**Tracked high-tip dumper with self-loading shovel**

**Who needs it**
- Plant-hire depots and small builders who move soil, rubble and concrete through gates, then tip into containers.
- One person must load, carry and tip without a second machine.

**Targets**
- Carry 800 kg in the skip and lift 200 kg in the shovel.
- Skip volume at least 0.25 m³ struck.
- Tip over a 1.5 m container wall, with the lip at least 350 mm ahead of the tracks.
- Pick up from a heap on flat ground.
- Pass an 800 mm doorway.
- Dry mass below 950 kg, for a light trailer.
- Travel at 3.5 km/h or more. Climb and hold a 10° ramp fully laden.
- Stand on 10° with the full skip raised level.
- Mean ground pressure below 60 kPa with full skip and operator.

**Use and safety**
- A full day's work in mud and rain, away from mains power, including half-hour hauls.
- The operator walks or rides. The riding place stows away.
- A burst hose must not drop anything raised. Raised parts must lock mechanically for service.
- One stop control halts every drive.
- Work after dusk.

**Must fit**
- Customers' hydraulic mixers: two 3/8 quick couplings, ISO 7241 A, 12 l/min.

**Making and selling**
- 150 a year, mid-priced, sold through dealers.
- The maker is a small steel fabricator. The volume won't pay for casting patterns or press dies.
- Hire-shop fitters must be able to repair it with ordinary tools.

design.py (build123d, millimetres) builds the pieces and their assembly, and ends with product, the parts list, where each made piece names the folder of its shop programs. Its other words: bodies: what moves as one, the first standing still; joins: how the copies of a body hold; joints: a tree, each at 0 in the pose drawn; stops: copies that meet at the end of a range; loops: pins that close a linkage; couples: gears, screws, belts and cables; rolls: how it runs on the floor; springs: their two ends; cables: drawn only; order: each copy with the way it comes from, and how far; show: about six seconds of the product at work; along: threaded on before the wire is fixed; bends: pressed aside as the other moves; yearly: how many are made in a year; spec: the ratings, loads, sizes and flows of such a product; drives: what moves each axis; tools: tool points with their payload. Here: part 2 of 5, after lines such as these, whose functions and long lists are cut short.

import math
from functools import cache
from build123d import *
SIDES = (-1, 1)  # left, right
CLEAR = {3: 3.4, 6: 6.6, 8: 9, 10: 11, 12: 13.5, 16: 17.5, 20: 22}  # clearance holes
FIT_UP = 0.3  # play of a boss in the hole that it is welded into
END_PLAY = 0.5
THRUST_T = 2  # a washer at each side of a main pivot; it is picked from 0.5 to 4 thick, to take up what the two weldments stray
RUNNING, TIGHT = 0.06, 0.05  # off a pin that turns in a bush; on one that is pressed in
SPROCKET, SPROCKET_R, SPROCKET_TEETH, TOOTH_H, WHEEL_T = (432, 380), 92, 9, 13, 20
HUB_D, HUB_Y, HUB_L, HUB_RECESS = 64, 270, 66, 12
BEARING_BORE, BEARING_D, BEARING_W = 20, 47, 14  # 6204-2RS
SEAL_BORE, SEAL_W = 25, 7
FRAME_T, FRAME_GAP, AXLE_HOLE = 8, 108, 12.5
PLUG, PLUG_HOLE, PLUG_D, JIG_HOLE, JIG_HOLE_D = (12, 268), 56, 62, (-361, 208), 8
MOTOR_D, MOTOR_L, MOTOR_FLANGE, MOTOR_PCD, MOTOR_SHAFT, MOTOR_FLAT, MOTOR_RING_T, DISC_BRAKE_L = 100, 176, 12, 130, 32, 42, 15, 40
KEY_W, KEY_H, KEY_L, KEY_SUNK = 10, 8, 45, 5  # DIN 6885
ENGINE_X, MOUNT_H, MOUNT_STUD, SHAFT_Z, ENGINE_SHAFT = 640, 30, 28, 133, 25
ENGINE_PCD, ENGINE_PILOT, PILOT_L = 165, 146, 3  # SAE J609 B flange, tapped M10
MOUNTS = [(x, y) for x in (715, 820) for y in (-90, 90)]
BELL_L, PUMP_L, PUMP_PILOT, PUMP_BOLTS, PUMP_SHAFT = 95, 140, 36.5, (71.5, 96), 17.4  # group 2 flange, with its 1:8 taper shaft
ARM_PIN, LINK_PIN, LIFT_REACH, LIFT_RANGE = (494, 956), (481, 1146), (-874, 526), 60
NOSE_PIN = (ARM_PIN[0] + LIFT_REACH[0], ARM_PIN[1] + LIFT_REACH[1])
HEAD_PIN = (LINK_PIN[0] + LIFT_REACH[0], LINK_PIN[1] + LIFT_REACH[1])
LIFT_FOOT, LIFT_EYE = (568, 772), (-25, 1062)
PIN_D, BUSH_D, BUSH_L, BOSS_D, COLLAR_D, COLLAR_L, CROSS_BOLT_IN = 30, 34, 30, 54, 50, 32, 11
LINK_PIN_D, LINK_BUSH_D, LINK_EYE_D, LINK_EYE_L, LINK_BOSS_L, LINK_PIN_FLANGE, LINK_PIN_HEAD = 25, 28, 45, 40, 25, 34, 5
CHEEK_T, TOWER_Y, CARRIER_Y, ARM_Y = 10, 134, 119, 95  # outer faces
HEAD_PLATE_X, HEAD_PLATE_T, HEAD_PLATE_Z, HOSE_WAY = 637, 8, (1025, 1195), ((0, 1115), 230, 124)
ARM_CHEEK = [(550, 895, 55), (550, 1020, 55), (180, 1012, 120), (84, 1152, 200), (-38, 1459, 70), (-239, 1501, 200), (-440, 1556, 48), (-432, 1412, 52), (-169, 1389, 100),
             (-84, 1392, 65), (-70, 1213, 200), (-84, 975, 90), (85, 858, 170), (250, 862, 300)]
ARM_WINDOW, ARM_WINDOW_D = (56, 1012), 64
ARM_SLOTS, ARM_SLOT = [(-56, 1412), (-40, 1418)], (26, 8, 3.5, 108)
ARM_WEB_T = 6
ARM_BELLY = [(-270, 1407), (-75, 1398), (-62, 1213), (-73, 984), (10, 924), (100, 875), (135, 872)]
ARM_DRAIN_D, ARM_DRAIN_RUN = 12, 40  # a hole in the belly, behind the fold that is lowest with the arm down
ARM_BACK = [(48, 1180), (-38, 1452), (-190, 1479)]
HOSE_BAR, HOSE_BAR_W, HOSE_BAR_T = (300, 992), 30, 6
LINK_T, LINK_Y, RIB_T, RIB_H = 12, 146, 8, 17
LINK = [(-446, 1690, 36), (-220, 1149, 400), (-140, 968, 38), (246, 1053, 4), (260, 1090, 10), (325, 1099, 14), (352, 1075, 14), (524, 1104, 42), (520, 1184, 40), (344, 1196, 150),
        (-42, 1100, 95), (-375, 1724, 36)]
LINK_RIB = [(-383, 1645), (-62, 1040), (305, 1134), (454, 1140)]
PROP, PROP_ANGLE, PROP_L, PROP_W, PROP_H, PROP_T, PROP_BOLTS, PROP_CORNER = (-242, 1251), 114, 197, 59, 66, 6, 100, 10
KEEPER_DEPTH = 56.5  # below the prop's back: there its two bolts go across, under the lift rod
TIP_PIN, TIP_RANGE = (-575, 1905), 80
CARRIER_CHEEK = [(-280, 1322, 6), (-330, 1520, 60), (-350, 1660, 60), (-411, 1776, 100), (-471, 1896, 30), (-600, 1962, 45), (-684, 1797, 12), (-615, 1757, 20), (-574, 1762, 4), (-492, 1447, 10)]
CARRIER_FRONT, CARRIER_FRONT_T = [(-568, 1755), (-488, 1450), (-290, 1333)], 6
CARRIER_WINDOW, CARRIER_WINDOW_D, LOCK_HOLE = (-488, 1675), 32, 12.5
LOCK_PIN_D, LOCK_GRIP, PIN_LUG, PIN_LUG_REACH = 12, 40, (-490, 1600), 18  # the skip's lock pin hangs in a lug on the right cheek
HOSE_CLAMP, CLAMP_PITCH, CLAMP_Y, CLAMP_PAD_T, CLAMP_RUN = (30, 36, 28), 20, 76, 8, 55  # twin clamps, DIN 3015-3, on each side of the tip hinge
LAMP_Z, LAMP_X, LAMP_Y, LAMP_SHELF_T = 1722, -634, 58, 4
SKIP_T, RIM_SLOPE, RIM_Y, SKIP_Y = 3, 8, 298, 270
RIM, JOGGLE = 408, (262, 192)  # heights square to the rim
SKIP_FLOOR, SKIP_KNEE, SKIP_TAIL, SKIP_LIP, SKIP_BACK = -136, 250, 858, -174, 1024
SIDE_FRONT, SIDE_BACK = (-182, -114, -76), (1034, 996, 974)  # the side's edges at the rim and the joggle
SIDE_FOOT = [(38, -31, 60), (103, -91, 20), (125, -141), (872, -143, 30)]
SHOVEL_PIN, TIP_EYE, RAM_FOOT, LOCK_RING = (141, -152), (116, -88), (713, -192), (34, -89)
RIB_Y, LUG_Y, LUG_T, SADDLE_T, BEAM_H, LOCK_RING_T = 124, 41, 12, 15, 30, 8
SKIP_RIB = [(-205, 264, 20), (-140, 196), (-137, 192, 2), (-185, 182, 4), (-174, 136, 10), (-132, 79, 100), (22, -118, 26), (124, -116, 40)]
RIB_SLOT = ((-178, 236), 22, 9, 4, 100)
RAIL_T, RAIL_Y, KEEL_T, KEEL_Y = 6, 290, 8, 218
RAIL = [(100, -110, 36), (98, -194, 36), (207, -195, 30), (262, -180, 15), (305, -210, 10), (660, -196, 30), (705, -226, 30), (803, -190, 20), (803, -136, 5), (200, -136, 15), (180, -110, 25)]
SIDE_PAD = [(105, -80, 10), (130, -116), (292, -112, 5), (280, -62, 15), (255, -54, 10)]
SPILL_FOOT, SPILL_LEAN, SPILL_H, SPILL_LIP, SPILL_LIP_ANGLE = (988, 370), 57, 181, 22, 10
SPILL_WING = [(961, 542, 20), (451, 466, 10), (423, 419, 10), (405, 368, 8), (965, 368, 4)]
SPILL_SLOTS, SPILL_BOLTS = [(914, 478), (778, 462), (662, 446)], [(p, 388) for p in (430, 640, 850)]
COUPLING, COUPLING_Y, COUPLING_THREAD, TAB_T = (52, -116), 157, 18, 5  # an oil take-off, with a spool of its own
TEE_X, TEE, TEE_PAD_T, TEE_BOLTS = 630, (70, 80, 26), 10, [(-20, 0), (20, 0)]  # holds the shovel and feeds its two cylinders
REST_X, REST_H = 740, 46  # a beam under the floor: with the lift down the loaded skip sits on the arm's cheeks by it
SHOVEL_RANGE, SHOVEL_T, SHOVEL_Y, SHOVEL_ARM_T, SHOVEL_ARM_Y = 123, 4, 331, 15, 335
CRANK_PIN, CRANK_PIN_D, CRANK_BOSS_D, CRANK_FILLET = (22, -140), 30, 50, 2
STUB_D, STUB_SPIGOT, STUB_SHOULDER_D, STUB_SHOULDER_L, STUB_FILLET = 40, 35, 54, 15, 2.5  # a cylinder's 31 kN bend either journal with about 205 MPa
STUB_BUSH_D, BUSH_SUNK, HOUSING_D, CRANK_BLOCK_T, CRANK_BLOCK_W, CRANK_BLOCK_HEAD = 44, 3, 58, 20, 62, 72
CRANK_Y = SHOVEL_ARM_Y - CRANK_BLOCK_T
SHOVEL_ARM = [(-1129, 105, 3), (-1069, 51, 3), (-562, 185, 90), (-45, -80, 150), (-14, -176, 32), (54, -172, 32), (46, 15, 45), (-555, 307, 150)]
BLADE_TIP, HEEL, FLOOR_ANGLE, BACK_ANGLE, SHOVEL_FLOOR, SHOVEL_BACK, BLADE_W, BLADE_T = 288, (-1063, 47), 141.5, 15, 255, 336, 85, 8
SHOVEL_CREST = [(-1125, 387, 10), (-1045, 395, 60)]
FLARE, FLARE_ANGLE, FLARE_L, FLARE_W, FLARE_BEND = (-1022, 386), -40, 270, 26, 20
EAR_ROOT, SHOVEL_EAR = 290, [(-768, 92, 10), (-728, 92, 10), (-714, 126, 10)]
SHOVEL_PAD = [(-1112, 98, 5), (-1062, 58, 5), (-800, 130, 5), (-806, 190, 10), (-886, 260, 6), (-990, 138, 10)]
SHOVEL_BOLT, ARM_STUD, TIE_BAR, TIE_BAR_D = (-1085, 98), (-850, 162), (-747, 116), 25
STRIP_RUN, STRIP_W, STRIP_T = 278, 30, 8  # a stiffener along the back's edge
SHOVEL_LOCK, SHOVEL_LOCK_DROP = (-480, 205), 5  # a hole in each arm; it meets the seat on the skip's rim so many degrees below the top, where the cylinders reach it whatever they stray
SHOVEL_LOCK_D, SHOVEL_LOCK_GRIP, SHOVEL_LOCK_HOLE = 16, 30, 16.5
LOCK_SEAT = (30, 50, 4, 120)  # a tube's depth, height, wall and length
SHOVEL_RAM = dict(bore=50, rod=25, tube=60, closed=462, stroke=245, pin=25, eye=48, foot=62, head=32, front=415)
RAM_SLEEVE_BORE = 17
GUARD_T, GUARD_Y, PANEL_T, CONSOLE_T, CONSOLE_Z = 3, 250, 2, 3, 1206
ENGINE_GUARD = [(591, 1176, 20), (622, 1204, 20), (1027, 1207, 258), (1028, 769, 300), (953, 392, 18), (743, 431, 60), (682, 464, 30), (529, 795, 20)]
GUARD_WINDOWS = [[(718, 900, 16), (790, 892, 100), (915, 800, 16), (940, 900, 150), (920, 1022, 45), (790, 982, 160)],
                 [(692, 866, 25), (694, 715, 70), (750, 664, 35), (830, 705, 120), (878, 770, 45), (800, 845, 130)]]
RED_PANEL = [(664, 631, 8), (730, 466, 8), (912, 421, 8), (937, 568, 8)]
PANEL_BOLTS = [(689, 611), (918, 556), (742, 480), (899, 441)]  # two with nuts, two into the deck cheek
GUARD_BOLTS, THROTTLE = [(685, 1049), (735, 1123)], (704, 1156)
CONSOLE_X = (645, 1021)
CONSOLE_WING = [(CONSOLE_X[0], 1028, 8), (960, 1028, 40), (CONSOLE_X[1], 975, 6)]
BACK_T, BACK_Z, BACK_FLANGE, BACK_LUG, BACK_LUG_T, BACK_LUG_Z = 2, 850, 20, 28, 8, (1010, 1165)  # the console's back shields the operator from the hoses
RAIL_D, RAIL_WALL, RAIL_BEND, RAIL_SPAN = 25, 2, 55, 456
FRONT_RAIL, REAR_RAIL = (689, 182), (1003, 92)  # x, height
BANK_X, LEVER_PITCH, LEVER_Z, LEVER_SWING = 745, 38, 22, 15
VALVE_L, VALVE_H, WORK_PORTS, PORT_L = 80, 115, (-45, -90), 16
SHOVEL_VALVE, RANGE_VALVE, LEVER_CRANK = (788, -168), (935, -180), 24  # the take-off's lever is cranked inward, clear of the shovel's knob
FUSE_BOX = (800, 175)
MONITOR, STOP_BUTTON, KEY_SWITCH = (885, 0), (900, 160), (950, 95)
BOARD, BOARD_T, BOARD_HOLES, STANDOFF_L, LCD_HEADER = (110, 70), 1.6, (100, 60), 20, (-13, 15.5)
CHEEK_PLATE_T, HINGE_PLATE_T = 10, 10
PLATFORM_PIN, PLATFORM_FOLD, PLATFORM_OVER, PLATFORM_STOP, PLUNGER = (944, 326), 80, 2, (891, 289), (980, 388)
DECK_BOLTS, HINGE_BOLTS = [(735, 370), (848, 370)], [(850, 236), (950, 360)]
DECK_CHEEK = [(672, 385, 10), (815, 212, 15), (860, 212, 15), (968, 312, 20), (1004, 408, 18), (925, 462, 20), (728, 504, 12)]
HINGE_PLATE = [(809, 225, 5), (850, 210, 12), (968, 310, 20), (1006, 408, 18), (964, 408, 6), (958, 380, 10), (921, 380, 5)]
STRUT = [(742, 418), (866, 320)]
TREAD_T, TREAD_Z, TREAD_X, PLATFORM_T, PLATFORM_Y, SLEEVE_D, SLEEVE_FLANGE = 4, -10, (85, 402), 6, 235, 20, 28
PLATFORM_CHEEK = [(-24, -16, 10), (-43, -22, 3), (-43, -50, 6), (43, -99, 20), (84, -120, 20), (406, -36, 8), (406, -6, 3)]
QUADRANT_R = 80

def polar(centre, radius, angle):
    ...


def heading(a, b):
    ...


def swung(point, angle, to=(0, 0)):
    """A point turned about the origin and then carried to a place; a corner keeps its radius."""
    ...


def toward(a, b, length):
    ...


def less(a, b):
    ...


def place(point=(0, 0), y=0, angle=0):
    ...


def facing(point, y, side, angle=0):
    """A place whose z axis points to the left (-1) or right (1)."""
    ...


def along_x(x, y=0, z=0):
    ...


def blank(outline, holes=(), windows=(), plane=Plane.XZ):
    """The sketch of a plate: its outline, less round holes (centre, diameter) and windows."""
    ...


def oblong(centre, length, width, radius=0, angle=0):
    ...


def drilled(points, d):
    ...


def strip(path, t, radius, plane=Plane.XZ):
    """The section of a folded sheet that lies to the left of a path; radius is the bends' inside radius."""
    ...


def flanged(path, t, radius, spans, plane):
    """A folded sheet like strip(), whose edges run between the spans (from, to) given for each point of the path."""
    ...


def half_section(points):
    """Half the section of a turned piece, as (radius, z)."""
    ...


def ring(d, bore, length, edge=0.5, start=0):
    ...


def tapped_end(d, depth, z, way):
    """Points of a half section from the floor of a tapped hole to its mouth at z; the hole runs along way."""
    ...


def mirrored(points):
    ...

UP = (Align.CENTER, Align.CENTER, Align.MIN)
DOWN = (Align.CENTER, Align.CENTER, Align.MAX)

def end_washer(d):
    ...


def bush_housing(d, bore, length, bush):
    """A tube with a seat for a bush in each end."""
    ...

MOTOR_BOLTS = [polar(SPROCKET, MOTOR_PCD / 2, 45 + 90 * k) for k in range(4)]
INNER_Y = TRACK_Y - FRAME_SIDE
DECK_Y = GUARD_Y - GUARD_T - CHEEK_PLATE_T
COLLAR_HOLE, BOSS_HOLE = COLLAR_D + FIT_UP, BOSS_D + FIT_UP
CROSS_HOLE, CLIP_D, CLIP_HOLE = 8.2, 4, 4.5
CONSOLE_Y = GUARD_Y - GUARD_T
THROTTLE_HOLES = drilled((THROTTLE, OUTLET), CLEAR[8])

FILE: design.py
LINK_EYE_Y = TOWER_Y + END_PLAY
LINK_PIN_L = LINK_BOSS_L + LINK_EYE_L + 2 * END_PLAY


def make_link_pin():
    head, tight, journal = LINK_PIN_FLANGE / 2, (LINK_PIN_D + TIGHT) / 2, (LINK_PIN_D - RUNNING) / 2
    with BuildPart() as pin:
        revolve(half_section([(0, -LINK_PIN_HEAD), (head - 1, -LINK_PIN_HEAD), (head, 1 - LINK_PIN_HEAD), (head, 0), (tight, 0), (tight, LINK_BOSS_L - 1), (journal, LINK_BOSS_L),
                              (journal, LINK_PIN_L - 1), (journal - 1, LINK_PIN_L), *tapped_end(12, 20, LINK_PIN_L, -1)[::-1]]), Axis.Z)
    return pin.part


def make_arm_cheek():
    with BuildPart() as cheek:
        extrude(blank(ARM_CHEEK, [*drilled((ARM_PIN, NOSE_PIN), BOSS_HOLE), (LIFT_EYE, COLLAR_HOLE), (ARM_WINDOW, ARM_WINDOW_D)], [oblong(p, *ARM_SLOT) for p in ARM_SLOTS]), amount=CHEEK_T / 2, both=True)
    return cheek.part


def make_arm_belly():
    fold, behind = ARM_BELLY[3:5]
    with BuildPart() as belly:
        extrude(strip(ARM_BELLY, ARM_WEB_T, 2.5 * ARM_WEB_T), amount=ARM_Y - CHEEK_T, both=True)
        with Locations(place(toward(fold, behind, ARM_DRAIN_RUN), 0, heading(fold, behind))):
            Hole(ARM_DRAIN_D / 2, 2 * ARM_WEB_T)
    return belly.part


def make_arm_back():
    with BuildPart() as back:
        extrude(strip(ARM_BACK, ARM_WEB_T, 2.5 * ARM_WEB_T), amount=ARM_Y - CHEEK_T, both=True)
    return back.part


def make_hose_bar():
    y = ARM_Y - CHEEK_T
    with BuildPart() as bar:  # keeps the hoses off the lift cylinder; they are tied to it through the slots
        extrude(blank(oblong((0, 0), HOSE_BAR_W, 2 * y), windows=[oblong((0, s * (y - 36)), 8, 56, 3) for s in SIDES], plane=Plane.XY), amount=HOSE_BAR_T)
    return bar.part


ROOT_Y, NOSE_Y, HINGE_Y = (fork - THRUST_T - END_PLAY for fork in (TOWER_Y - CHEEK_T, CARRIER_Y - CHEEK_T, RIB_Y))


def make_root_tube():
    return bush_housing(BOSS_D, BUSH_D, 2 * ROOT_Y, BUSH_L)


PROP_SPOTS = [polar(PROP, s * PROP_BOLTS / 2, PROP_ANGLE) for s in SIDES]


def make_link_plate():
    with BuildPart() as link:
        extrude(blank(LINK, [*drilled((LINK_PIN, HEAD_PIN), LINK_EYE_D + FIT_UP), *drilled(PROP_SPOTS, 8)]), amount=LINK_T / 2, both=True)
    return link.part


def make_link_rib():
    with BuildPart() as rib:
        extrude(strip(LINK_RIB, RIB_T, 2.5 * RIB_T), amount=RIB_H / 2, both=True)
    return rib.part


def make_link_eye():
    with BuildPart() as eye:
        revolve(ring(LINK_EYE_D, LINK_BUSH_D, LINK_EYE_L), Axis.Z)
    return eye.part


def make_safety_prop():
    y, x = PROP_W / 2, PROP_L / 2
    with BuildPart() as prop:  # is laid over the lift rod for service, with its centroid on the rod's axis: a full skip and the lowering lever give 152 kN, or 190 MPa
        extrude(strip([(y, 0), (y, PROP_H), (-y, PROP_H), (-y, 0)], PROP_T, 2.5 * PROP_T, Plane.YZ), amount=x, both=True)
        chamfer(prop.edges().filter_by(Axis.Y).filter_by_position(Axis.Z, -1, 1), PROP_CORNER)
        for s in SIDES:
            with Locations((s * PROP_BOLTS / 2, 0, PROP_H)):
                Hole(CLEAR[8] / 2)
            for side, d in zip(SIDES, (CLEAR[8], 8)):  # one flange is tapped
                with Locations(facing((s * PROP_BOLTS / 2, PROP_H - KEEPER_DEPTH), side * y, side)):
                    Hole(d / 2, PROP_T)
    return prop.part


def make_carrier_cheek():
    lock = (TIP_PIN[0] + LOCK_RING[0], TIP_PIN[1] + LOCK_RING[1])  # the lock pin goes through the skip's ring into it; with the skip tipped, the pin comes down on the cheek's top edge
    holes = [*drilled((NOSE_PIN, HEAD_PIN), COLLAR_HOLE), (TIP_PIN, BOSS_HOLE), (CARRIER_WINDOW, CARRIER_WINDOW_D), (lock, LOCK_HOLE)]
    with BuildPart() as cheek:
        extrude(blank(CARRIER_CHEEK, holes), amount=CHEEK_T / 2, both=True)
    return cheek.part


def make_carrier_front():
    with BuildPart() as front:
        extrude(strip(CARRIER_FRONT, CARRIER_FRONT_T, 2.5 * CARRIER_FRONT_T), amount=CARRIER_Y - CHEEK_T, both=True)
    return front.part


def make_pin_lug():
    with BuildPart() as lug:
        extrude(blank([(-17, -PIN_LUG_REACH), (17, -PIN_LUG_REACH), (17, 16, 12), (-17, 16, 12)], [((0, 0), LOCK_HOLE)], plane=Plane.XY), amount=-CHEEK_T)
    return lug.part


def make_clamp_pad():
    with BuildPart() as pad:
        extrude(blank(oblong((0, 0), *HOSE_CLAMP[:2], 3), [((0, 0), 6)], plane=Plane.XY), amount=CLAMP_PAD_T)
    return pad.part


def make_lamp_shelf():
    (x0, z0), (x1, z1) = CARRIER_FRONT[:2]
    root, y = x0 + (x1 - x0) * (LAMP_Z - z0) / (z1 - z0), CARRIER_Y - CHEEK_T - 6
    with BuildPart() as shelf:
        extrude(blank([(root, -y), (root, y), (LAMP_X - 24, y, 20), (LAMP_X - 24, -y, 20)], [((LAMP_X, s * LAMP_Y), CLEAR[8]) for s in SIDES], plane=Plane.XY), amount=LAMP_SHELF_T, dir=(0, 0, -1))
    return shelf.part


# ---------------------------------------------------------------- skip


def from_rim(point):
    """Along and square to the rim, to along and square to the floor."""
    return swung(point, RIM_SLOPE)


def at_height(a, b, height):
    """The point of the line a b at a height square to the rim."""
    qa, qb = (swung(p, -RIM_SLOPE)[1] for p in (a, b))
    return toward(a, b, math.dist(a, b) * (height - qa) / (qb - qa))


LIP, KNEE, TAIL, BACK = from_rim((SKIP_LIP, RIM - 2)), (SKIP_KNEE, SKIP_FLOOR), (SKIP_TAIL, SKIP_FLOOR), from_rim((SKIP_BACK, RIM - 2))
WALL_ANGLE = heading(KNEE, LIP)
RIM_PLANE = Plane(origin=(0, 0, 0), x_dir=(0, 1, 0), z_dir=(math.cos(math.radians(RIM_SLOPE)), 0, math.sin(math.radians(RIM_SLOPE))))


BEAM_RUN = math.dist(KNEE, LIP) - 26  # a beam behind the lip ties the ribs to the sides


def on_wall(run, off=0):
    """A point so far up the front wall from the floor, and so far outside it."""
    return polar(polar(KNEE, run, WALL_ANGLE), off, WALL_ANGLE + 90)


def make_skip_shell():
    wide, narrow = ((-y, y) for y in (RIM_Y - SKIP_T - 0.2, SKIP_Y - SKIP_T - 0.2))
    path = [polar(LIP, 24, WALL_ANGLE + 90), LIP, *[at_height(KNEE, LIP, q) for q in JOGGLE], KNEE, TAIL, *[at_height(TAIL, BACK, q) for q in JOGGLE[::-1]], BACK]
    with BuildPart() as shell:
        add(flanged(path, SKIP_T, SKIP_T, [wide, wide, wide, narrow, narrow, narrow, narrow, wide, wide], Plane.XZ))
    return shell.part


def make_skip_side_right():
    low = JOGGLE[1] - 20
    path = [(SKIP_Y, low), (SKIP_Y, JOGGLE[1]), (RIM_Y, JOGGLE[0]), (RIM_Y, RIM)]
    spans = [(SIDE_FRONT[2] + 12, SIDE_BACK[2] - 6), *list(zip(SIDE_FRONT, SIDE_BACK))[::-1]]
    foot = [from_rim((spans[0][0], low)), *SIDE_FOOT, from_rim((spans[0][1], low))]
    with BuildPart() as side:
        add(flanged(path, SKIP_T, SKIP_T, spans, RIM_PLANE))
        extrude(blank(foot, [(SHOVEL_PIN, HOUSING_D + FIT_UP)], plane=Plane.XZ.offset(-SKIP_Y)), amount=SKIP_T, dir=(0, -1, 0))
        with Locations(*[facing(from_rim(p), RIM_Y, 1) for p in SPILL_BOLTS]):
            Hole(CLEAR[8] / 2)
    return side.part


def make_skip_side_left():
    with BuildPart() as side:
        add(mirror(make_skip_side_right(), Plane.XZ, mode=Mode.PRIVATE))
    return side.part


def make_skip_rib():
    with BuildPart() as rib:
        extrude(blank([on_wall(BEAM_RUN), on_wall(BEAM_RUN, BEAM_H), *SKIP_RIB, on_wall(6)], [((0, 0), COLLAR_HOLE), (LOCK_RING, LOCK_HOLE), (TIP_EYE, PIN_D + 4)], [oblong(*RIB_SLOT)]), amount=CHEEK_T / 2, both=True)
    return rib.part


def make_wall_beam():
    y, taper = RIM_Y - SKIP_T - 2, RIB_Y + 3 * CHEEK_T
    with BuildPart() as beam:
        extrude(blank([(-y, 0), (y, 0), (y, BEAM_H / 2, 5), (taper, BEAM_H, 100), (-taper, BEAM_H, 100), (-y, BEAM_H / 2, 5)], plane=Plane.YZ), amount=CHEEK_T)
    return beam.part


def make_lock_ring():
    with BuildPart() as disc:
        with BuildSketch(Plane.XZ):
            Circle(20)
            Circle(LOCK_HOLE / 2, mode=Mode.SUBTRACT)
        extrude(amount=LOCK_RING_T / 2, both=True)
    return disc.part


def make_lock_seat():
    depth, height, wall, length = LOCK_SEAT
    with BuildPart() as seat:  # takes the shovel's pin through its outer wall, and keeps it in its top wall; mud falls out of its open ends
        extrude(blank(oblong((0, 0), depth, height, 1.5 * wall), windows=[oblong((0, 0), depth - 2 * wall, height - 2 * wall, wall / 2)], plane=Plane.YZ), amount=length / 2, both=True)
        with Locations(facing((0, 0), depth / 2, 1), place((0, height / 2))):
            Hole(SHOVEL_LOCK_HOLE / 2, 2 * wall)
    return seat.part


def make_coupling_tab():
    root = RIB_Y + CHEEK_T - COUPLING_Y
    with BuildPart() as tab:
        extrude(blank([(-17, root), (17, root), (17, 17, 12), (-17, 17, 12)], [((0, 0), COUPLING_THREAD + 0.5)], plane=Plane.XY), amount=TAB_T)
    return tab.part


def make_tee_pad():
    with BuildPart() as pad:
        extrude(blank(oblong((0, 0), *TEE[:2], 5), drilled(TEE_BOLTS, 8), plane=Plane.XY), amount=TEE_PAD_T)
    return pad.part


SADDLE_RUN = (15, 300)  # up the front wall


def make_ram_saddle():
    with BuildPart() as saddle:  # spreads the tip ram's push to the ribs
        extrude(blank(oblong((sum(SADDLE_RUN) / 2, 0), SADDLE_RUN[1] - SADDLE_RUN[0], 2 * RIB_Y), plane=Plane.XY), amount=SADDLE_T)
    return saddle.part


def make_ram_lug():
    outline = [on_wall(SADDLE_RUN[0] + 10, SADDLE_T), on_wall(SADDLE_RUN[1] - 50, SADDLE_T), (*polar(TIP_EYE, 48, 185), 34), (*polar(TIP_EYE, 48, 261), 34)]
    with BuildPart() as lug:
        extrude(blank(outline, [(TIP_EYE, COLLAR_HOLE)]), amount=LUG_T / 2, both=True)
    return lug.part


RAIL_HOLES = [(SHOVEL_PIN, HOUSING_D + FIT_UP), (RAM_FOOT, SHOVEL_RAM["pin"] + 0.2)]
RAM_SLEEVE_L = RAIL_Y + RAIL_T - KEEL_Y + END_PLAY


def make_ram_sleeve():
    with BuildPart() as sleeve:  # the shovel cylinder's foot pin; its bolt tightens on it, and not on rail and keel
        revolve(ring(SHOVEL_RAM["pin"] - RUNNING, RAM_SLEEVE_BORE, RAM_SLEEVE_L), Axis.Z)
    return sleeve.part


def make_skip_rail():
    with BuildPart() as rail:
        extrude(blank(RAIL, RAIL_HOLES), amount=RAIL_T / 2, both=True)
    return rail.part


CAP_X, CAP_RISE = (300, 803), 24
CAP_W, CAP_ANGLE = math.hypot(RAIL_Y - SKIP_Y, CAP_RISE), math.degrees(math.atan2(CAP_RISE, RAIL_Y - SKIP_Y))


def make_rail_cap():
    with BuildPart() as cap:
        extrude(blank(oblong((0, 0), CAP_X[1] - CAP_X[0], CAP_W), plane=Plane.XY), amount=RAIL_T)
    return cap.part


def make_skip_keel():
    outline = [on_wall(50), (98, -112, 30), (98, -194, 36), (190, -192, 40), (290, -178, 100), (650, -178, 60), (700, -228, 30), (760, -205, 30), (830, SKIP_FLOOR), (*KNEE, 2 * SKIP_T)]
    with BuildPart() as keel:
        extrude(blank(outline, RAIL_HOLES), amount=KEEL_T / 2, both=True)
    return keel.part


def make_rest_beam():
    y, taper = KEEL_Y - FIT_UP / 2, ARM_Y + 2 * CHEEK_T
    with BuildPart() as beam:  # from keel to keel
        extrude(blank([(-y, 0), (y, 0), (y, -REST_H / 2), (taper, -REST_H, 100), (-taper, -REST_H, 100), (-y, -REST_H / 2)], plane=Plane.YZ), amount=KEEL_T, dir=(1, 0, 0))
    return beam.part


def make_side_pad():
    with BuildPart() as pad:
        extrude(blank(SIDE_PAD), amount=RAIL_T / 2, both=True)
    return pad.part


HOUSING_Y = (KEEL_Y - 6, CRANK_Y - STUB_SHOULDER_L - END_PLAY)


def make_shovel_housing():
    return bush_housing(HOUSING_D, STUB_BUSH_D, HOUSING_Y[1] - HOUSING_Y[0], BUSH_L + BUSH_SUNK)


def make_spill_guard():
    y, top = RIM_Y - SKIP_T, polar(SPILL_FOOT, SPILL_H, SPILL_LEAN)
    lean = Plane(origin=(SPILL_FOOT[0], 0, SPILL_FOOT[1]), x_dir=(0, 1, 0), z_dir=(math.cos(math.radians(SPILL_LEAN)), 0, math.sin(math.radians(SPILL_LEAN))))
    wing = [polar(SPILL_FOOT, 5, SPILL_LEAN - 90), polar(top, 5, SPILL_LEAN - 90), polar(top, 10, SPILL_LEAN + 90), *SPILL_WING, polar(SPILL_FOOT, 10, SPILL_LEAN + 90)]
    with BuildPart() as guard:
        extrude(strip([(-y, 600), (-y, 0), (y, 0), (y, 600)], SKIP_T, SKIP_T, lean), amount=700, both=True)
        extrude(blank(wing, drilled(SPILL_BOLTS, CLEAR[8]), [oblong(p, 200, 8, 3.5, -2) for p in SPILL_SLOTS]), amount=RIM_Y, both=True, mode=Mode.INTERSECT)
        knee = polar(top, 2 * SKIP_T, SPILL_LEAN)
        extrude(strip([top, knee, polar(knee, SPILL_LIP, SPILL_LIP_ANGLE)], SKIP_T, SKIP_T), amount=y - 3 * SKIP_T, both=True)
    return guard.part


# ---------------------------------------------------------------- shovel


STUB_HOLES = [((0, 0), STUB_SPIGOT + FIT_UP), (CRANK_PIN, CRANK_PIN_D + FIT_UP)]


def make_shovel_arm():
    with BuildPart() as arm:
        extrude(blank(SHOVEL_ARM, [*STUB_HOLES, (SHOVEL_BOLT, CLEAR[16]), (SHOVEL_LOCK, SHOVEL_LOCK_HOLE)]), amount=SHOVEL_ARM_T / 2, both=True)
    return arm.part


CRANK_RIB_T = 10


def crank_plate(width, head, t):
    with BuildPart() as plate:
        with BuildSketch(Plane.XZ):
            SlotCenterPoint((CRANK_PIN[0] / 2, CRANK_PIN[1] / 2), CRANK_PIN, width)
            if head > width:
                Circle(head / 2)
            for centre, d in STUB_HOLES:
                with Locations(centre):
                    Circle(d / 2, mode=Mode.SUBTRACT)
        extrude(amount=t / 2, both=True)
    return plate.part


def make_crank_rib():
    return crank_plate(48, 48, CRANK_RIB_T)


def make_crank_block():
    return crank_plate(CRANK_BLOCK_W, CRANK_BLOCK_HEAD, CRANK_BLOCK_T)  # behind the arm: it takes the twist of the cylinder's offset push


STUB_OUT = CRANK_BLOCK_T + SHOVEL_ARM_T + CRANK_RIB_T - 4  # both stubs are plug welded in the rib, and welded round their shoulders to the block
STUB_IN = CRANK_Y - HOUSING_Y[0] + END_PLAY
SHOVEL_RAM_Y = (KEEL_Y + KEEL_T + RAIL_Y) / 2
CRANK_SHOULDER = CRANK_Y - SHOVEL_RAM_Y - SHOVEL_RAM["head"] / 2 - END_PLAY
CRANK_COLLAR_AT, CRANK_COLLAR_L = CRANK_SHOULDER + SHOVEL_RAM["head"] + 2 * END_PLAY, 22


def make_shovel_stub():
    r, shoulder, journal = STUB_SPIGOT / 2, STUB_SHOULDER_D / 2, (STUB_D - RUNNING) / 2
    with BuildPart() as stub:
        revolve(half_section([(0, -STUB_OUT), (r - 1, -STUB_OUT), (r, 1 - STUB_OUT), (r, 0), (shoulder, 0), (shoulder, STUB_SHOULDER_L - 0.5), (shoulder - 0.5, STUB_SHOULDER_L),
                              (journal, STUB_SHOULDER_L, STUB_FILLET), (journal, STUB_IN - 1), (journal - 1, STUB_IN), *tapped_end(12, 20, STUB_IN, -1)[::-1]]), Axis.Z)
    return stub.part


def make_stub_washer():
    return end_washer(STUB_SHOULDER_D)


def make_crank_stub():
    r, boss, journal, end = CRANK_PIN_D / 2, CRANK_BOSS_D / 2, (CRANK_PIN_D - RUNNING) / 2, CRANK_COLLAR_AT + CRANK_COLLAR_L
    with BuildPart() as stub:
        revolve(half_section([(0, -STUB_OUT), (r - 1, -STUB_OUT), (r, 1 - STUB_OUT), (r, 0), (boss, 0), (boss, CRANK_SHOULDER - 1), (boss - 1, CRANK_SHOULDER),
                              (journal, CRANK_SHOULDER, CRANK_FILLET), (journal, end - 1), (journal - 1, end), (0, end)]), Axis.Z)
        with Locations(Location((0, 0, end - CRANK_COLLAR_L / 2), (0, 90, 0))):
            Hole(CROSS_HOLE / 2)
    return stub.part


def make_crank_collar():
    with BuildPart() as collar:
        revolve(ring(CRANK_BOSS_D, CRANK_PIN_D, CRANK_COLLAR_L), Axis.Z)
        with Locations(Location((0, 0, CRANK_COLLAR_L / 2), (0, 90, 0))):
            Hole(CROSS_HOLE / 2)
    return collar.part


SHOVEL_PATH = [polar(HEEL, SHOVEL_FLOOR, FLOOR_ANGLE), HEEL, polar(HEEL, SHOVEL_BACK, BACK_ANGLE)]
SHOVEL_HOLES = [(SHOVEL_BOLT, CLEAR[16]), (ARM_STUD, 18.5)]  # the stud's hole clears its weld collar


def make_shovel_shell():
    with BuildPart() as shell:
        extrude(strip(SHOVEL_PATH, SHOVEL_T, 2 * SHOVEL_T), amount=SHOVEL_Y - SHOVEL_T, both=True)
    return shell.part


def make_shovel_side_right():
    flare_end = polar(FLARE, FLARE_L, FLARE_ANGLE)
    outline = [FLARE, *SHOVEL_CREST[::-1], SHOVEL_PATH[0], (*HEEL, 3 * SHOVEL_T), polar(HEEL, EAR_ROOT, BACK_ANGLE), *SHOVEL_EAR, flare_end]
    edge = Plane(origin=(FLARE[0], 0, FLARE[1]), x_dir=(0, 1, 0), z_dir=(math.cos(math.radians(FLARE_ANGLE)), 0, math.sin(math.radians(FLARE_ANGLE))))
    knee = (SHOVEL_Y, 4)
    with BuildPart() as side:
        extrude(blank(outline, [*SHOVEL_HOLES, (TIE_BAR, CLEAR[10])], plane=Plane.XZ.offset(-SHOVEL_Y)), amount=SHOVEL_T, dir=(0, -1, 0))
        add(flanged([(SHOVEL_Y, 0), knee, polar(knee, FLARE_W, 90 + FLARE_BEND)], SHOVEL_T, 2 * SHOVEL_T, [(0, FLARE_L), (0, FLARE_L), (20, FLARE_L - 20)], edge))
    return side.part


def make_shovel_side_left():
    with BuildPart() as side:
        add(mirror(make_shovel_side_right(), Plane.XZ, mode=Mode.PRIVATE))
    return side.part


def make_shovel_pad():
    with BuildPart() as pad:
        extrude(blank(SHOVEL_PAD, SHOVEL_HOLES), amount=SHOVEL_T / 2, both=True)
    return pad.part


BLADE_BEVEL, BLADE_LAND = 30, 3


def make_shovel_blade():
    run = (BLADE_T - BLADE_LAND) / math.tan(math.radians(BLADE_BEVEL))
    with BuildPart() as blade:
        extrude(blank([(0, 0), (BLADE_W, 0), (BLADE_W, BLADE_T), (run, BLADE_T), (0, BLADE_LAND)]), amount=SHOVEL_Y, both=True)
    return blade.part


def make_shovel_strip():
    with BuildPart() as stiffener:
        extrude(blank(oblong((STRIP_RUN + STRIP_W / 2, 0), STRIP_W, 2 * (SHOVEL_Y - SHOVEL_T - 1)), plane=Plane.XY), amount=-STRIP_T)
    return stiffener.part


def make_tie_bar():
    r, end = TIE_BAR_D / 2, SHOVEL_Y - SHOVEL_T
    half = [(r, end - 1), (r - 1, end), *tapped_end(10, 20, end, -1)[::-1]]
    with BuildPart() as bar:
        revolve(half_section(half + mirrored(half)), Axis.Z)
    return bar.part


# ---------------------------------------------------------------- guards, console and platform


def make_engine_guard():
    with BuildPart() as guard:
        extrude(blank(ENGINE_GUARD, [*drilled((*PANEL_BOLTS, *GUARD_BOLTS), CLEAR[8]), *THROTTLE_HOLES], GUARD_WINDOWS), amount=GUARD_T / 2, both=True)
    return guard.part


def make_red_panel():
    with BuildPart() as panel:
        extrude(blank(RED_PANEL, drilled(PANEL_BOLTS, CLEAR[8])), amount=PANEL_T / 2, both=True)
    return panel.part


VALVES = [((BANK_X, 0), 4), (SHOVEL_VALVE, 2), (RANGE_VALVE, 1)]
MONITOR_POSTS = [(MONITOR[0] + a * BOARD_HOLES[1] / 2, MONITOR[1] + b * BOARD_HOLES[0] / 2) for a in SIDES for b in SIDES]
TOWER_W, SWITCH_HOLE, SCREEN = 34, 22.3, (72, 26)  # a lever's housing; 22 mm panel switches; the LCD's frame


def valve_bolts(at, spools):
    return [(at[0] + s * (VALVE_L / 2 - 12), at[1] + s * (spools * LEVER_PITCH / 2 + 14)) for s in SIDES]


def make_console():
    (front, back), y = CONSOLE_X, CONSOLE_Y
    with BuildPart() as console:
        extrude(strip([(y, 950), (y, CONSOLE_Z), (-y, CONSOLE_Z), (-y, 950)], CONSOLE_T, CONSOLE_T, Plane.YZ.offset(front)), amount=back - front, dir=(1, 0, 0))
        extrude(blank([*CONSOLE_WING, (back, CONSOLE_Z + 5), (front, CONSOLE_Z + 5)], [*drilled(GUARD_BOLTS, CLEAR[8]), *THROTTLE_HOLES]), amount=GUARD_Y, both=True, mode=Mode.INTERSECT)
        with BuildSketch(Plane.XY.offset(CONSOLE_Z)):
            for at, spools in VALVES:
                with Locations(at):
                    RectangleRounded(TOWER_W + 4, spools * LEVER_PITCH, 2)
            with Locations(*[p for valve in VALVES for p in valve_bolts(*valve)], FUSE_BOX):
                Circle(CLEAR[8] / 2)
            with Locations(MONITOR):
                RectangleRounded(SCREEN[1], SCREEN[0], 2)
            with Locations(*MONITOR_POSTS):
                Circle(2.1)
            with Locations(STOP_BUTTON, KEY_SWITCH):
                Circle(SWITCH_HOLE / 2)
            with Locations(*[(x, s * RAIL_SPAN / 2) for x, _ in (FRONT_RAIL, REAR_RAIL) for s in SIDES]):
                Circle(3)  # vents for welding the rails
        extrude(amount=-CONSOLE_T, mode=Mode.SUBTRACT)
    return console.part


BACK_BOLTS = [(s * (CONSOLE_Y - CONSOLE_T - BACK_LUG / 2), z) for s in SIDES for z in BACK_LUG_Z]


def make_console_back():
    x = CONSOLE_X[1] + BACK_T
    with BuildPart() as back:
        extrude(strip([(x - BACK_FLANGE, BACK_Z), (x, BACK_Z), (x, CONSOLE_Z)], BACK_T, BACK_T), amount=CONSOLE_Y - 1, both=True)
        with Locations(*[along_x(x, *p) for p in BACK_BOLTS]):
            Hole(CLEAR[8] / 2)
    return back.part

def make_back_lug():
    with BuildPart() as lug:
        extrude(blank(oblong((0, 0), BACK_LUG, BACK_LUG), [((0, 0), 8)], plane=Plane.XY), amount=-BACK_LUG_T)
    return lug.part


def hand_rail(height):
    y = RAIL_SPAN / 2
    with BuildPart() as rail:
        with BuildLine(Plane.YZ) as path:
            FilletPolyline((-y, 0), (-y, height), (y, height), (y, 0), radius=RAIL_BEND)
        with BuildSketch():
            with Locations((0, -y)):
                Circle(RAIL_D / 2)
                Circle(RAIL_D / 2 - RAIL_WALL, mode=Mode.SUBTRACT)
        sweep(path=path.line)
    return rail.part


def make_front_rail():
    return hand_rail(FRONT_RAIL[1])


RAIL_FOOT, RAIL_FOOT_T = (38, 50), 6
RAIL_FEET = [(x, s * (CONSOLE_Y - 2 * CONSOLE_T - RAIL_FOOT[1] / 2)) for x in (FRONT_RAIL[0], CONSOLE_X[1] - RAIL_FOOT[0] / 2) for s in SIDES]


def make_rail_foot():
    with BuildPart() as foot:  # a doubler under the console's top, where a rail stands
        extrude(blank(oblong((0, 0), *RAIL_FOOT, 3), plane=Plane.XY), amount=RAIL_FOOT_T)
    return foot.part


def make_rear_rail():
    return hand_rail(REAR_RAIL[1])


BOARD_SPOTS = [(a * BOARD_HOLES[0] / 2, b * BOARD_HOLES[1] / 2) for a in SIDES for b in SIDES]
GLASS_T, CASE_WALL, CASE_DEPTH, PLUG_AT = 3, 3, 34, 27
GASKET_T, GLASS_GAP, GROMMET_AT, GROMMET_HOLE = 1.5, 1, 22, 20  # shims under the glass leave the foam squeezed by a third


def make_monitor_board():
    with BuildPart() as board:
        extrude(blank(oblong((0, 0), *BOARD), drilled(BOARD_SPOTS, 3.2), plane=Plane.XY), amount=BOARD_T)
    return board.part


def make_monitor_glass():
    with BuildPart() as glass:
        extrude(blank(oblong((0, 0), BOARD[0] + 6, BOARD[1] + 6, 6), drilled(BOARD_SPOTS, CLEAR[3]), plane=Plane.XY), amount=GLASS_T)
    return glass.part


def make_monitor_case():
    rim = STANDOFF_L - CONSOLE_T + BOARD_T - 0.5
    with BuildPart() as case:  # hangs under the board, whose parts face down
        with BuildSketch(Plane.XY.offset(-rim)):
            RectangleRounded(BOARD[0] + 2 + 2 * CASE_WALL, BOARD[1] + 2 + 2 * CASE_WALL, 4)
        extrude(amount=rim + CASE_DEPTH)
        with BuildSketch(Plane.XY.offset(-rim)):
            RectangleRounded(BOARD[0] + 2, BOARD[1] + 2, 1.5)
        extrude(amount=rim + CASE_DEPTH - CASE_WALL, mode=Mode.SUBTRACT)
        with Locations(*BOARD_SPOTS):
            Cylinder(4.5, CASE_DEPTH, align=UP)
        with Locations(*[(x, y, CASE_DEPTH) for x, y in BOARD_SPOTS]):
            CounterBoreHole(CLEAR[3] / 2, 3.1, CASE_DEPTH - 3)
        with Locations((0, GROMMET_AT, CASE_DEPTH)):
            Hole(GROMMET_HOLE / 2, CASE_WALL)  # for the harness, whose plug goes through the grommet
    return case.part


def make_deck_cheek():
    holes = [*drilled((PLATFORM_PIN, PLATFORM_STOP), CLEAR[12]), *drilled(DECK_BOLTS, CLEAR[10]), *drilled(HINGE_BOLTS, 10), *drilled(PANEL_BOLTS[2:], 8), (PLUNGER, CLEAR[16])]
    with BuildPart() as cheek:
        extrude(blank(DECK_CHEEK, holes), amount=CHEEK_PLATE_T / 2, both=True)
    return cheek.part


def make_hinge_plate():
    with BuildPart() as plate:
        extrude(blank(HINGE_PLATE, [*drilled((PLATFORM_PIN, PLATFORM_STOP), CLEAR[12]), *drilled(HINGE_BOLTS, CLEAR[10]), (PLUNGER, 16)]), amount=HINGE_PLATE_T / 2, both=True)
    return plate.part


STRUT_H = 20


def make_deck_strut():
    with BuildPart() as strut:
        extrude(blank(oblong((0, 0), math.dist(*STRUT), STRUT_H), plane=Plane.XY), amount=CHEEK_PLATE_T / 2, both=True)
    return strut.part


def make_platform_cheek():
    catch = swung(less(PLUNGER, PLATFORM_PIN), -PLATFORM_FOLD)
    up = heading(PLATFORM_PIN, PLATFORM_STOP) - PLATFORM_FOLD - PLATFORM_OVER  # where the stop sleeve meets the quadrant, just past the catch
    quadrant = [(QUADRANT_R, PLATFORM_CHEEK[-1][1], 3), (QUADRANT_R, QUADRANT_R, QUADRANT_R - 2), (-22, QUADRANT_R, 40), swung((QUADRANT_R, -SLEEVE_D / 2, 4), up), swung((46, -SLEEVE_D / 2, 10), up)]
    with BuildPart() as cheek:  # the plunger rides on the quadrant and drops into a slot that points at the hinge, and so finds it wherever the hinge bolt is tightened
        extrude(blank([*PLATFORM_CHEEK, *quadrant], [((0, 0), SLEEVE_D + 0.3)], [oblong(catch, 11, 8.5, 4, heading((0, 0), catch))]), amount=PLATFORM_T / 2, both=True)
    return cheek.part


def make_platform_tread():
    (near, far), y = TREAD_X, PLATFORM_Y - PLATFORM_T
    with BuildPart() as tread:
        extrude(strip([(far, TREAD_Z - 26), (far, TREAD_Z), (near, TREAD_Z), (near, TREAD_Z - 60)], TREAD_T, TREAD_T), amount=y, both=True)
        with BuildSketch(Plane.XY.offset(TREAD_Z)):
            with Locations(((near + far) / 2, 0)):
                with GridLocations(55, 105, 5, 4):
                    SlotOverall(70, 12, rotation=90)  # grip and drain slots
        extrude(amount=-TREAD_T, mode=Mode.SUBTRACT)
    return tread.part


SLEEVE_L = DECK_Y - PLATFORM_Y + PLATFORM_T + END_PLAY


def make_hinge_sleeve():
    flange = DECK_Y - PLATFORM_Y - END_PLAY
    with BuildPart() as sleeve:
        revolve(half_section([(6.25, 0), (SLEEVE_FLANGE / 2, 0), (SLEEVE_FLANGE / 2, flange), (SLEEVE_D / 2, flange), (SLEEVE_D / 2, SLEEVE_L - 0.5), (SLEEVE_D / 2 - 0.5, SLEEVE_L), (6.25, SLEEVE_L)]), Axis.Z)
    return sleeve.part


# ---------------------------------------------------------------- bought units, drawn to their outer sizes

HEXAGONS = {6: (10, 4, 5.2, 7), 8: (13, 5.3, 6.8, 9.2), 10: (16, 6.4, 8.4, 11.4), 12: (18, 7.5, 10.8, 14.4), 16: (24, 10, 14.8, 19.6), 20: (30, 12.5, 18, 24)}  # flats, head, nut, lock nut
FLANGES = {8: (13, 8.1, 18, 1.2), 10: (15, 9.2, 22.3, 1.5), 12: (16, 11.5, 26.6, 1.8), 16: (21, 14.4, 35, 2.4)}  # DIN 6921: flats, head, flange, its edge
WASHER_T = 2.5


def hexagon(flats, z=0):
    with BuildSketch(Plane.XY.offset(z)) as sketch:
        RegularPolygon(flats / 2, 6, major_radius=False)
    return sketch.sketch


def shank(d, length):
    return half_section([(0, 0), (d / 2, 0), (d / 2, 0.6 - length), (d / 2 - 0.6, -length), (0, -length)])


@cache
def make_flange_bolt(d, length):
    flats, head, flange, edge = FLANGES[d]
    with BuildPart() as bolt:
        extrude(hexagon(flats), amount=head)
        revolve(half_section([(0, 0), (flange / 2, 0), (flange / 2, edge), (flats / 2 - 0.2, edge + 0.22 * (flange - flats)), (0, edge + 0.22 * (flange - flats))]), Axis.Z)
        revolve(shank(d, length), Axis.Z)
    return bolt.part


@cache
def make_hex_bolt(d, length):
    with BuildPart() as bolt:
        extrude(hexagon(HEXAGONS[d][0]), amount=HEXAGONS[d][1])
        revolve(shank(d, length), Axis.Z)
    return bolt.part


@cache
def make_nut(d, locking=False):
    flats, _, high, higher = HEXAGONS[d]
    with BuildPart() as nut:
        extrude(hexagon(flats), amount=high)
        if locking:
            with Locations((0, 0, high)):
                Cone(0.47 * flats, 0.4 * flats, higher - high, align=UP)
        Hole(d / 2)
    return nut.part


def make_flange_nut(d):
    _, _, flange, edge = FLANGES[d]
    with BuildPart() as nut:
        extrude(hexagon(HEXAGONS[d][0]), amount=d)
        Cylinder(flange / 2, edge, align=UP)
        Hole(d / 2)
    return nut.part


def make_thin_nut(d):
    with BuildPart() as nut:
        extrude(hexagon(HEXAGONS[d][0]), amount=d / 2)
        Hole(d / 2)
    return nut.part


def make_set_screw(d, length):
    with BuildPart() as screw:
        revolve(shank(d, length), Axis.Z)
        extrude(hexagon(d / 2), amount=-3, mode=Mode.SUBTRACT)
    return screw.part


@cache
def make_cap_screw(d, length):
    with BuildPart() as screw:
        Cylinder({8: 6.5, 12: 9}[d], d, align=UP)
        extrude(hexagon(0.8 * d, d), amount=-0.55 * d, mode=Mode.SUBTRACT)
        revolve(shank(d, length), Axis.Z)
    return screw.part


def make_countersunk_screw(length):
    with BuildPart() as screw:
        revolve(half_section([(0, 0), (11.2, 0), (5, -6.2), (5, 1 - length), (4, -length), (0, -length)]), Axis.Z)
        extrude(hexagon(6), amount=-4.4, mode=Mode.SUBTRACT)
    return screw.part


def make_pan_screw(length):
    with BuildPart() as screw:
        revolve(half_section([(0, 2.4), (1.6, 2.4), (2.8, 1), (2.8, 0), (1.5, 0), (1.5, -length), (0, -length)]), Axis.Z)
    return screw.part


def make_threaded_rod(d, length):
    with BuildPart() as rod:
        revolve(shank(d, length), Axis.Z)
    return rod.part


@cache
def make_sleeve(d, bore, length):
    """Washers, bushes, bearing rings and stand-offs."""
    with BuildPart() as sleeve:
        Cylinder(d / 2, length, align=UP)
        Hole(bore / 2)
    return sleeve.part


def make_shaft_seal():
    r, seat = SEAL_BORE / 2, BEARING_D / 2
    with BuildPart() as seal:
        revolve(half_section([(seat, 0), (seat, SEAL_W), (r, SEAL_W - 0.5), (r + 1.5, SEAL_W - 2), (r, 2), (r + 2.5, 0.5), (r + 2.5, SEAL_W - 2.5), (seat - 2.5, SEAL_W - 2.5), (seat - 2.5, 0)]), Axis.Z)
    return seal.part


def make_r_clip():
    grip = (COLLAR_D + CLIP_D) / 2 + 0.05
    hump = [polar((0, 0), grip / math.cos(math.radians(25)), angle) for angle in (115, 65)]
    with BuildPart() as clip:
        with BuildLine() as wire:
            FilletPolyline((31, 0), (-56, 0), (-56, 24), toward(hump[0], (-30, 11.4), 22), *hump, toward(hump[1], (30, 11.4), 22), (42, 26), radius=[8, 8, 6, grip - 1, grip - 1, 5])
        with BuildSketch(Plane.YZ.offset(31)):
            Circle(CLIP_D / 2)
        sweep(path=wire.line)
    return clip.part


SHACKLE_W, SHACKLE_D, SHACKLE_DROP = 24, 10, 50  # between the legs' middles
SHACKLE_THREAD = [((SHACKLE_W + s * SHACKLE_D) / 2, 0, 0) for s in SIDES]


def make_shackle_bow():
    x = SHACKLE_W / 2
    with BuildPart() as bow:
        with BuildLine(Plane.XZ) as path:
            Line((-x, -8), (-x, x - SHACKLE_DROP))
            CenterArc((0, x - SHACKLE_DROP), x, 180, 180)
            Line((x, x - SHACKLE_DROP), (x, -8))
        with BuildSketch(Plane.XY.offset(-8)):
            with Locations((-x, 0)):
                Circle(SHACKLE_D / 2 - 0.2)
        sweep(path=path.line)
        with Locations(*[Location((s * x, 0, 0), (0, 90, 0)) for s in SIDES]):
            Cylinder(11, SHACKLE_D)
            Cylinder(SHACKLE_D / 2, SHACKLE_D, mode=Mode.SUBTRACT)
    return bow.part


def make_shackle_pin():
    x = (SHACKLE_W + SHACKLE_D) / 2
    with BuildPart() as pin:
        with Locations(Rot(0, 90, 0)):
            Cylinder(SHACKLE_D / 2, 2 * x)
        with Locations(Location((-x, 0, 0), (0, 90, 0))):
            Cylinder(8, 4, align=DOWN)
        with Locations((-x - 10, 0, 0)):
            Box(14, 4, 14)
    return pin.part


def make_hose_grommet():
    centre, width, height = HOSE_WAY
    rims = [oblong(centre, width + 2 * grown, height + 2 * grown, 15 + grown) for grown in (-2, 0, 6)]
    with BuildPart() as grommet:
        extrude(blank(rims[2], windows=rims[:1], plane=Plane.YZ.offset(-2)), amount=HEAD_PLATE_T + 4)
        extrude(blank(rims[2], windows=rims[1:2], plane=Plane.YZ), amount=HEAD_PLATE_T, mode=Mode.SUBTRACT)
    return grommet.part


def make_glass_gasket():
    with BuildPart() as gasket:
        extrude(blank(oblong((0, 0), SCREEN[0] + 16, SCREEN[1] + 16, 6), windows=[oblong((0, 0), SCREEN[0] + 2, SCREEN[1] + 2, 2)], plane=Plane.XY), amount=GASKET_T)
    return gasket.part


def make_case_grommet():
    r, bore, flange = GROMMET_HOLE / 2, 7.5, 12.5
    with BuildPart() as grommet:
        revolve(half_section([(bore, 2), (flange, 2, 0.8), (flange, 0), (r, 0), (r, -CASE_WALL), (flange, -CASE_WALL), (flange, -CASE_WALL - 2, 0.8), (bore, -CASE_WALL - 2)]), Axis.Z)
    return grommet.part


def make_frame_plug():
    r = PLUG_HOLE / 2
    with BuildPart() as plug:
        revolve(half_section([(0, 3), (PLUG_D / 2 - 2, 3), (PLUG_D / 2, 0), (r, 0), (r, -FRAME_T), (r + 0.5, -FRAME_T - 0.3),
                              (r - 0.5, -FRAME_T - 4), (r - 1.5, -FRAME_T - 4), (r - 1.5, 0), (0, 0)]), Axis.Z)
    return plug.part


MOTOR_Y = INNER_Y + FRAME_T  # the flange's seat
SHAFT_END = HUB_Y + HUB_L - HUB_RECESS - 2 - MOTOR_Y
KEY_AT = HUB_Y - MOTOR_Y + 4 + KEY_L / 2
BRAKE_AT, BRAKE_SCREWS, BRAKE_T = 20 - MOTOR_L, (-22, 22), 35  # the overcentre valve on the motor's port face


def make_track_motor():
    with BuildPart() as motor:  # z runs outward from the flange's seat, x to the rear
        Cylinder(MOTOR_D / 2, MOTOR_L, align=DOWN)
        with Locations((MOTOR_FLAT, 0, -MOTOR_L)):
            Box(20, MOTOR_D, 50, align=(Align.MIN, Align.CENTER, Align.MIN), mode=Mode.SUBTRACT)
        with Locations((0, 0, -MOTOR_L)):
            Cylinder(MOTOR_FLAT, DISC_BRAKE_L, align=DOWN)  # the parking brake: springs put it on, and the working pressure lifts it
        extrude(blank(oblong((0, 0), 116, 116, 14), drilled([less(p, SPROCKET) for p in MOTOR_BOLTS], CLEAR[12]), plane=Plane.XY), amount=MOTOR_FLANGE)
        Cylinder(36, HUB_Y - MOTOR_Y - 2, align=UP)
        with Locations((0, 0, -60)):
            Cylinder(20.05, 100, align=UP, mode=Mode.SUBTRACT)
        with Locations(*[Location((MOTOR_FLAT, y, BRAKE_AT), (0, 90, 0)) for y in BRAKE_SCREWS]):
            Hole(4, 14)
    return motor.part


def key_shape(z):
    with BuildSketch(Plane(origin=(MOTOR_SHAFT / 2 - KEY_SUNK, 0, z), x_dir=(0, 0, 1), z_dir=(1, 0, 0))) as sketch:
        SlotOverall(KEY_L, KEY_W)
    return sketch.sketch


def make_motor_shaft():
    shoulder, r = HUB_Y - MOTOR_Y, MOTOR_SHAFT / 2
    with BuildPart() as shaft:
        revolve(half_section([(0, -59.9), (20, -59.9), (20, shoulder), (r, shoulder), (r, SHAFT_END - 1), (r - 1, SHAFT_END), (6, SHAFT_END), (6, SHAFT_END - 24), (0, SHAFT_END - 24)]), Axis.Z)
        extrude(key_shape(KEY_AT), amount=KEY_H, mode=Mode.SUBTRACT)
    return shaft.part


def make_shaft_key():
    with BuildPart() as key:
        extrude(key_shape(KEY_AT), amount=KEY_H)
    return key.part


def make_brake_valve():
    with BuildPart() as valve:
        with Locations((MOTOR_FLAT, 0, BRAKE_AT)):
            Box(BRAKE_T, 96, 40, align=(Align.MIN, Align.CENTER, Align.CENTER))
        with Locations(*[Location((MOTOR_FLAT + BRAKE_T, y, BRAKE_AT), (0, 90, 0)) for y in BRAKE_SCREWS]):
            Hole(CLEAR[8] / 2)
        with Locations(*[Location((MOTOR_FLAT + BRAKE_T, s * 39, BRAKE_AT), (0, 90, 0)) for s in SIDES]):
            Cylinder(8, 16, align=UP)  # hose unions
    return valve.part


ENGINE_BOLTS = [polar((0, 0), ENGINE_PCD / 2, 45 + 90 * k) for k in range(4)]
PUMP_SPOTS = [(a * PUMP_BOLTS[1] / 2, b * PUMP_BOLTS[0] / 2) for a in SIDES for b in SIDES]
FOOT_T, CASE_L, BELL_FLANGE, PUMP_FLANGE, ENGINE_THREAD = 12, 200, 12, 18, 22
RELAY_AT, GOVERNOR_AT, GOVERNOR_L = Location((30, 114, 0), (-90, 0, 0)), Location((20, 15, 116)), 24


def make_engine_block():
    with BuildPart() as engine:  # about the crankshaft, at the flange
        with Locations(along_x(0)):
            Cylinder(108, CASE_L, align=UP)
        with Locations((50, 0, -SHAFT_Z)):
            Box(CASE_L - 50, 90, SHAFT_Z, align=(Align.MIN, Align.CENTER, Align.MIN))
            Box(CASE_L - 50, 216, FOOT_T, align=(Align.MIN, Align.CENTER, Align.MIN))
        with Locations(Location((115, 0, 0), (65, 0, 0))):  # the cylinder leans to the left
            Cylinder(48, 215, align=UP)
            with Locations(*[(0, 0, z) for z in range(115, 185, 12)]):
                Box(126, 120, 4)
        with Locations(along_x(80, 132, 30)):
            Cylinder(36, CASE_L - 80, align=UP)  # starter motor
        with Locations((130, 60, 80), (130, -110, 110)):
            Box(60, 40, 100)  # carriers of tank and silencer
        with Locations(*[(x - ENGINE_X, y, FOOT_T - SHAFT_Z) for x, y in MOUNTS]):
            Hole(CLEAR[10] / 2, FOOT_T)
        with Locations(RELAY_AT, GOVERNOR_AT):
            Cylinder(11, 20, align=DOWN)
        with Locations(GOVERNOR_AT * Pos(GOVERNOR_L, 50, 10)):
            Box(16, 4, 50, align=DOWN)  # the anchor of the throttle cable's sheath
        with Locations(GOVERNOR_AT * Location((GOVERNOR_L, 52, 3.5), (-90, 0, 0))):
            Hole(2.6, 4)
        with Locations(along_x(0)):
            Cylinder(ENGINE_SHAFT / 2 + 0.05, CASE_L - 20, align=UP, mode=Mode.SUBTRACT)
            Cylinder(ENGINE_PILOT / 2, PILOT_L + 1, align=UP, mode=Mode.SUBTRACT)  # the register that centres the bell housing
        with Locations(*[along_x(0, y, z) for y, z in ENGINE_BOLTS]):
            Cylinder(5, ENGINE_THREAD, align=UP, mode=Mode.SUBTRACT)
        with Locations(RELAY_AT):
            Hole(4, 16)
        with Locations(GOVERNOR_AT):
            Hole(5.05, 10)
    return engine.part


def make_governor_arm():
    with BuildPart() as arm:  # the engine's speed lever, which the throttle cable pulls
        Cylinder(5, 9.9, align=DOWN)
        Cylinder(9, 5, align=UP)
        with BuildSketch(Plane.XY.offset(2)):
            SlotCenterPoint((GOVERNOR_L / 2, 0), (GOVERNOR_L, 0), 12)
        extrude(amount=3)
    return arm.part


def make_stop_relay():
    with BuildPart() as relay:
        extrude(blank(oblong((0, -18), 28, 60, 4), [((0, 0), CLEAR[8])], plane=Plane.XY), amount=3)
        with Locations((0, -32)):
            Box(28, 32, 28, align=UP)
    return relay.part


def make_engine_cowl():
    with BuildPart() as cowl:
        revolve(blank([(CASE_L, 0), (305, 0), (305, 85, 15), (272, 95), (270, 126, 20), (CASE_L, 126)], plane=Plane.XY), Axis.X)
        with Locations(Plane.YZ.offset(305)):
            with PolarLocations(55, 12):
                Box(36, 8, 8, mode=Mode.SUBTRACT)  # cooling air
    return cowl.part


def make_fuel_tank():
    with BuildPart() as tank:
        with Locations((172, 105, 130)):
            Box(235, 215, 150, align=UP)
        fillet(tank.edges(), 24)
        with Locations((172, 105, 280)):
            Cylinder(32, 24, align=UP)
    return tank.part


def make_silencer():
    with BuildPart() as silencer:  # under its perforated heat guard, with the air cleaner behind it
        with Locations((175, -115, 160)):
            Box(230, 190, 115, align=UP)
        fillet(silencer.edges(), 18)
        with Locations(Location((122, -210, 222), (90, 0, 0))):
            Cylinder(20, 14, align=UP)
            Cylinder(14, 14, align=UP, mode=Mode.SUBTRACT)
        with Locations(Location((210, -210, 218), (90, 0, 0))):
            with GridLocations(18, 18, 6, 4):
                Hole(4.5, 4)
    return silencer.part


def keyed(d, key):
    """The section of a shaft along x with its key."""
    with BuildSketch(Plane.YZ) as sketch:
        Circle(d / 2)
        with Locations((0, d / 2)):
            Rectangle(key, key - 1)
    return sketch.sketch


def make_crankshaft():
    with BuildPart() as shaft:
        with Locations(along_x(-4)):
            Cylinder(ENGINE_SHAFT / 2, CASE_L - 16.1, align=UP)
        extrude(Pos(-4, 0, 0) * keyed(ENGINE_SHAFT, 7), amount=-44)
    return shaft.part


HUB_R, HUB_W, HUB_TEETH, ENGINE_HUB_X, PUMP_HUB_X = 23, 36, 12, -48, -88  # the hubs' front faces
SET_SCREW_X, SET_SCREW_L, KEY_TOP = ENGINE_HUB_X + 28, 8, ENGINE_SHAFT / 2 + 3
TAPER_L, TAPER_THREAD = 22, 12
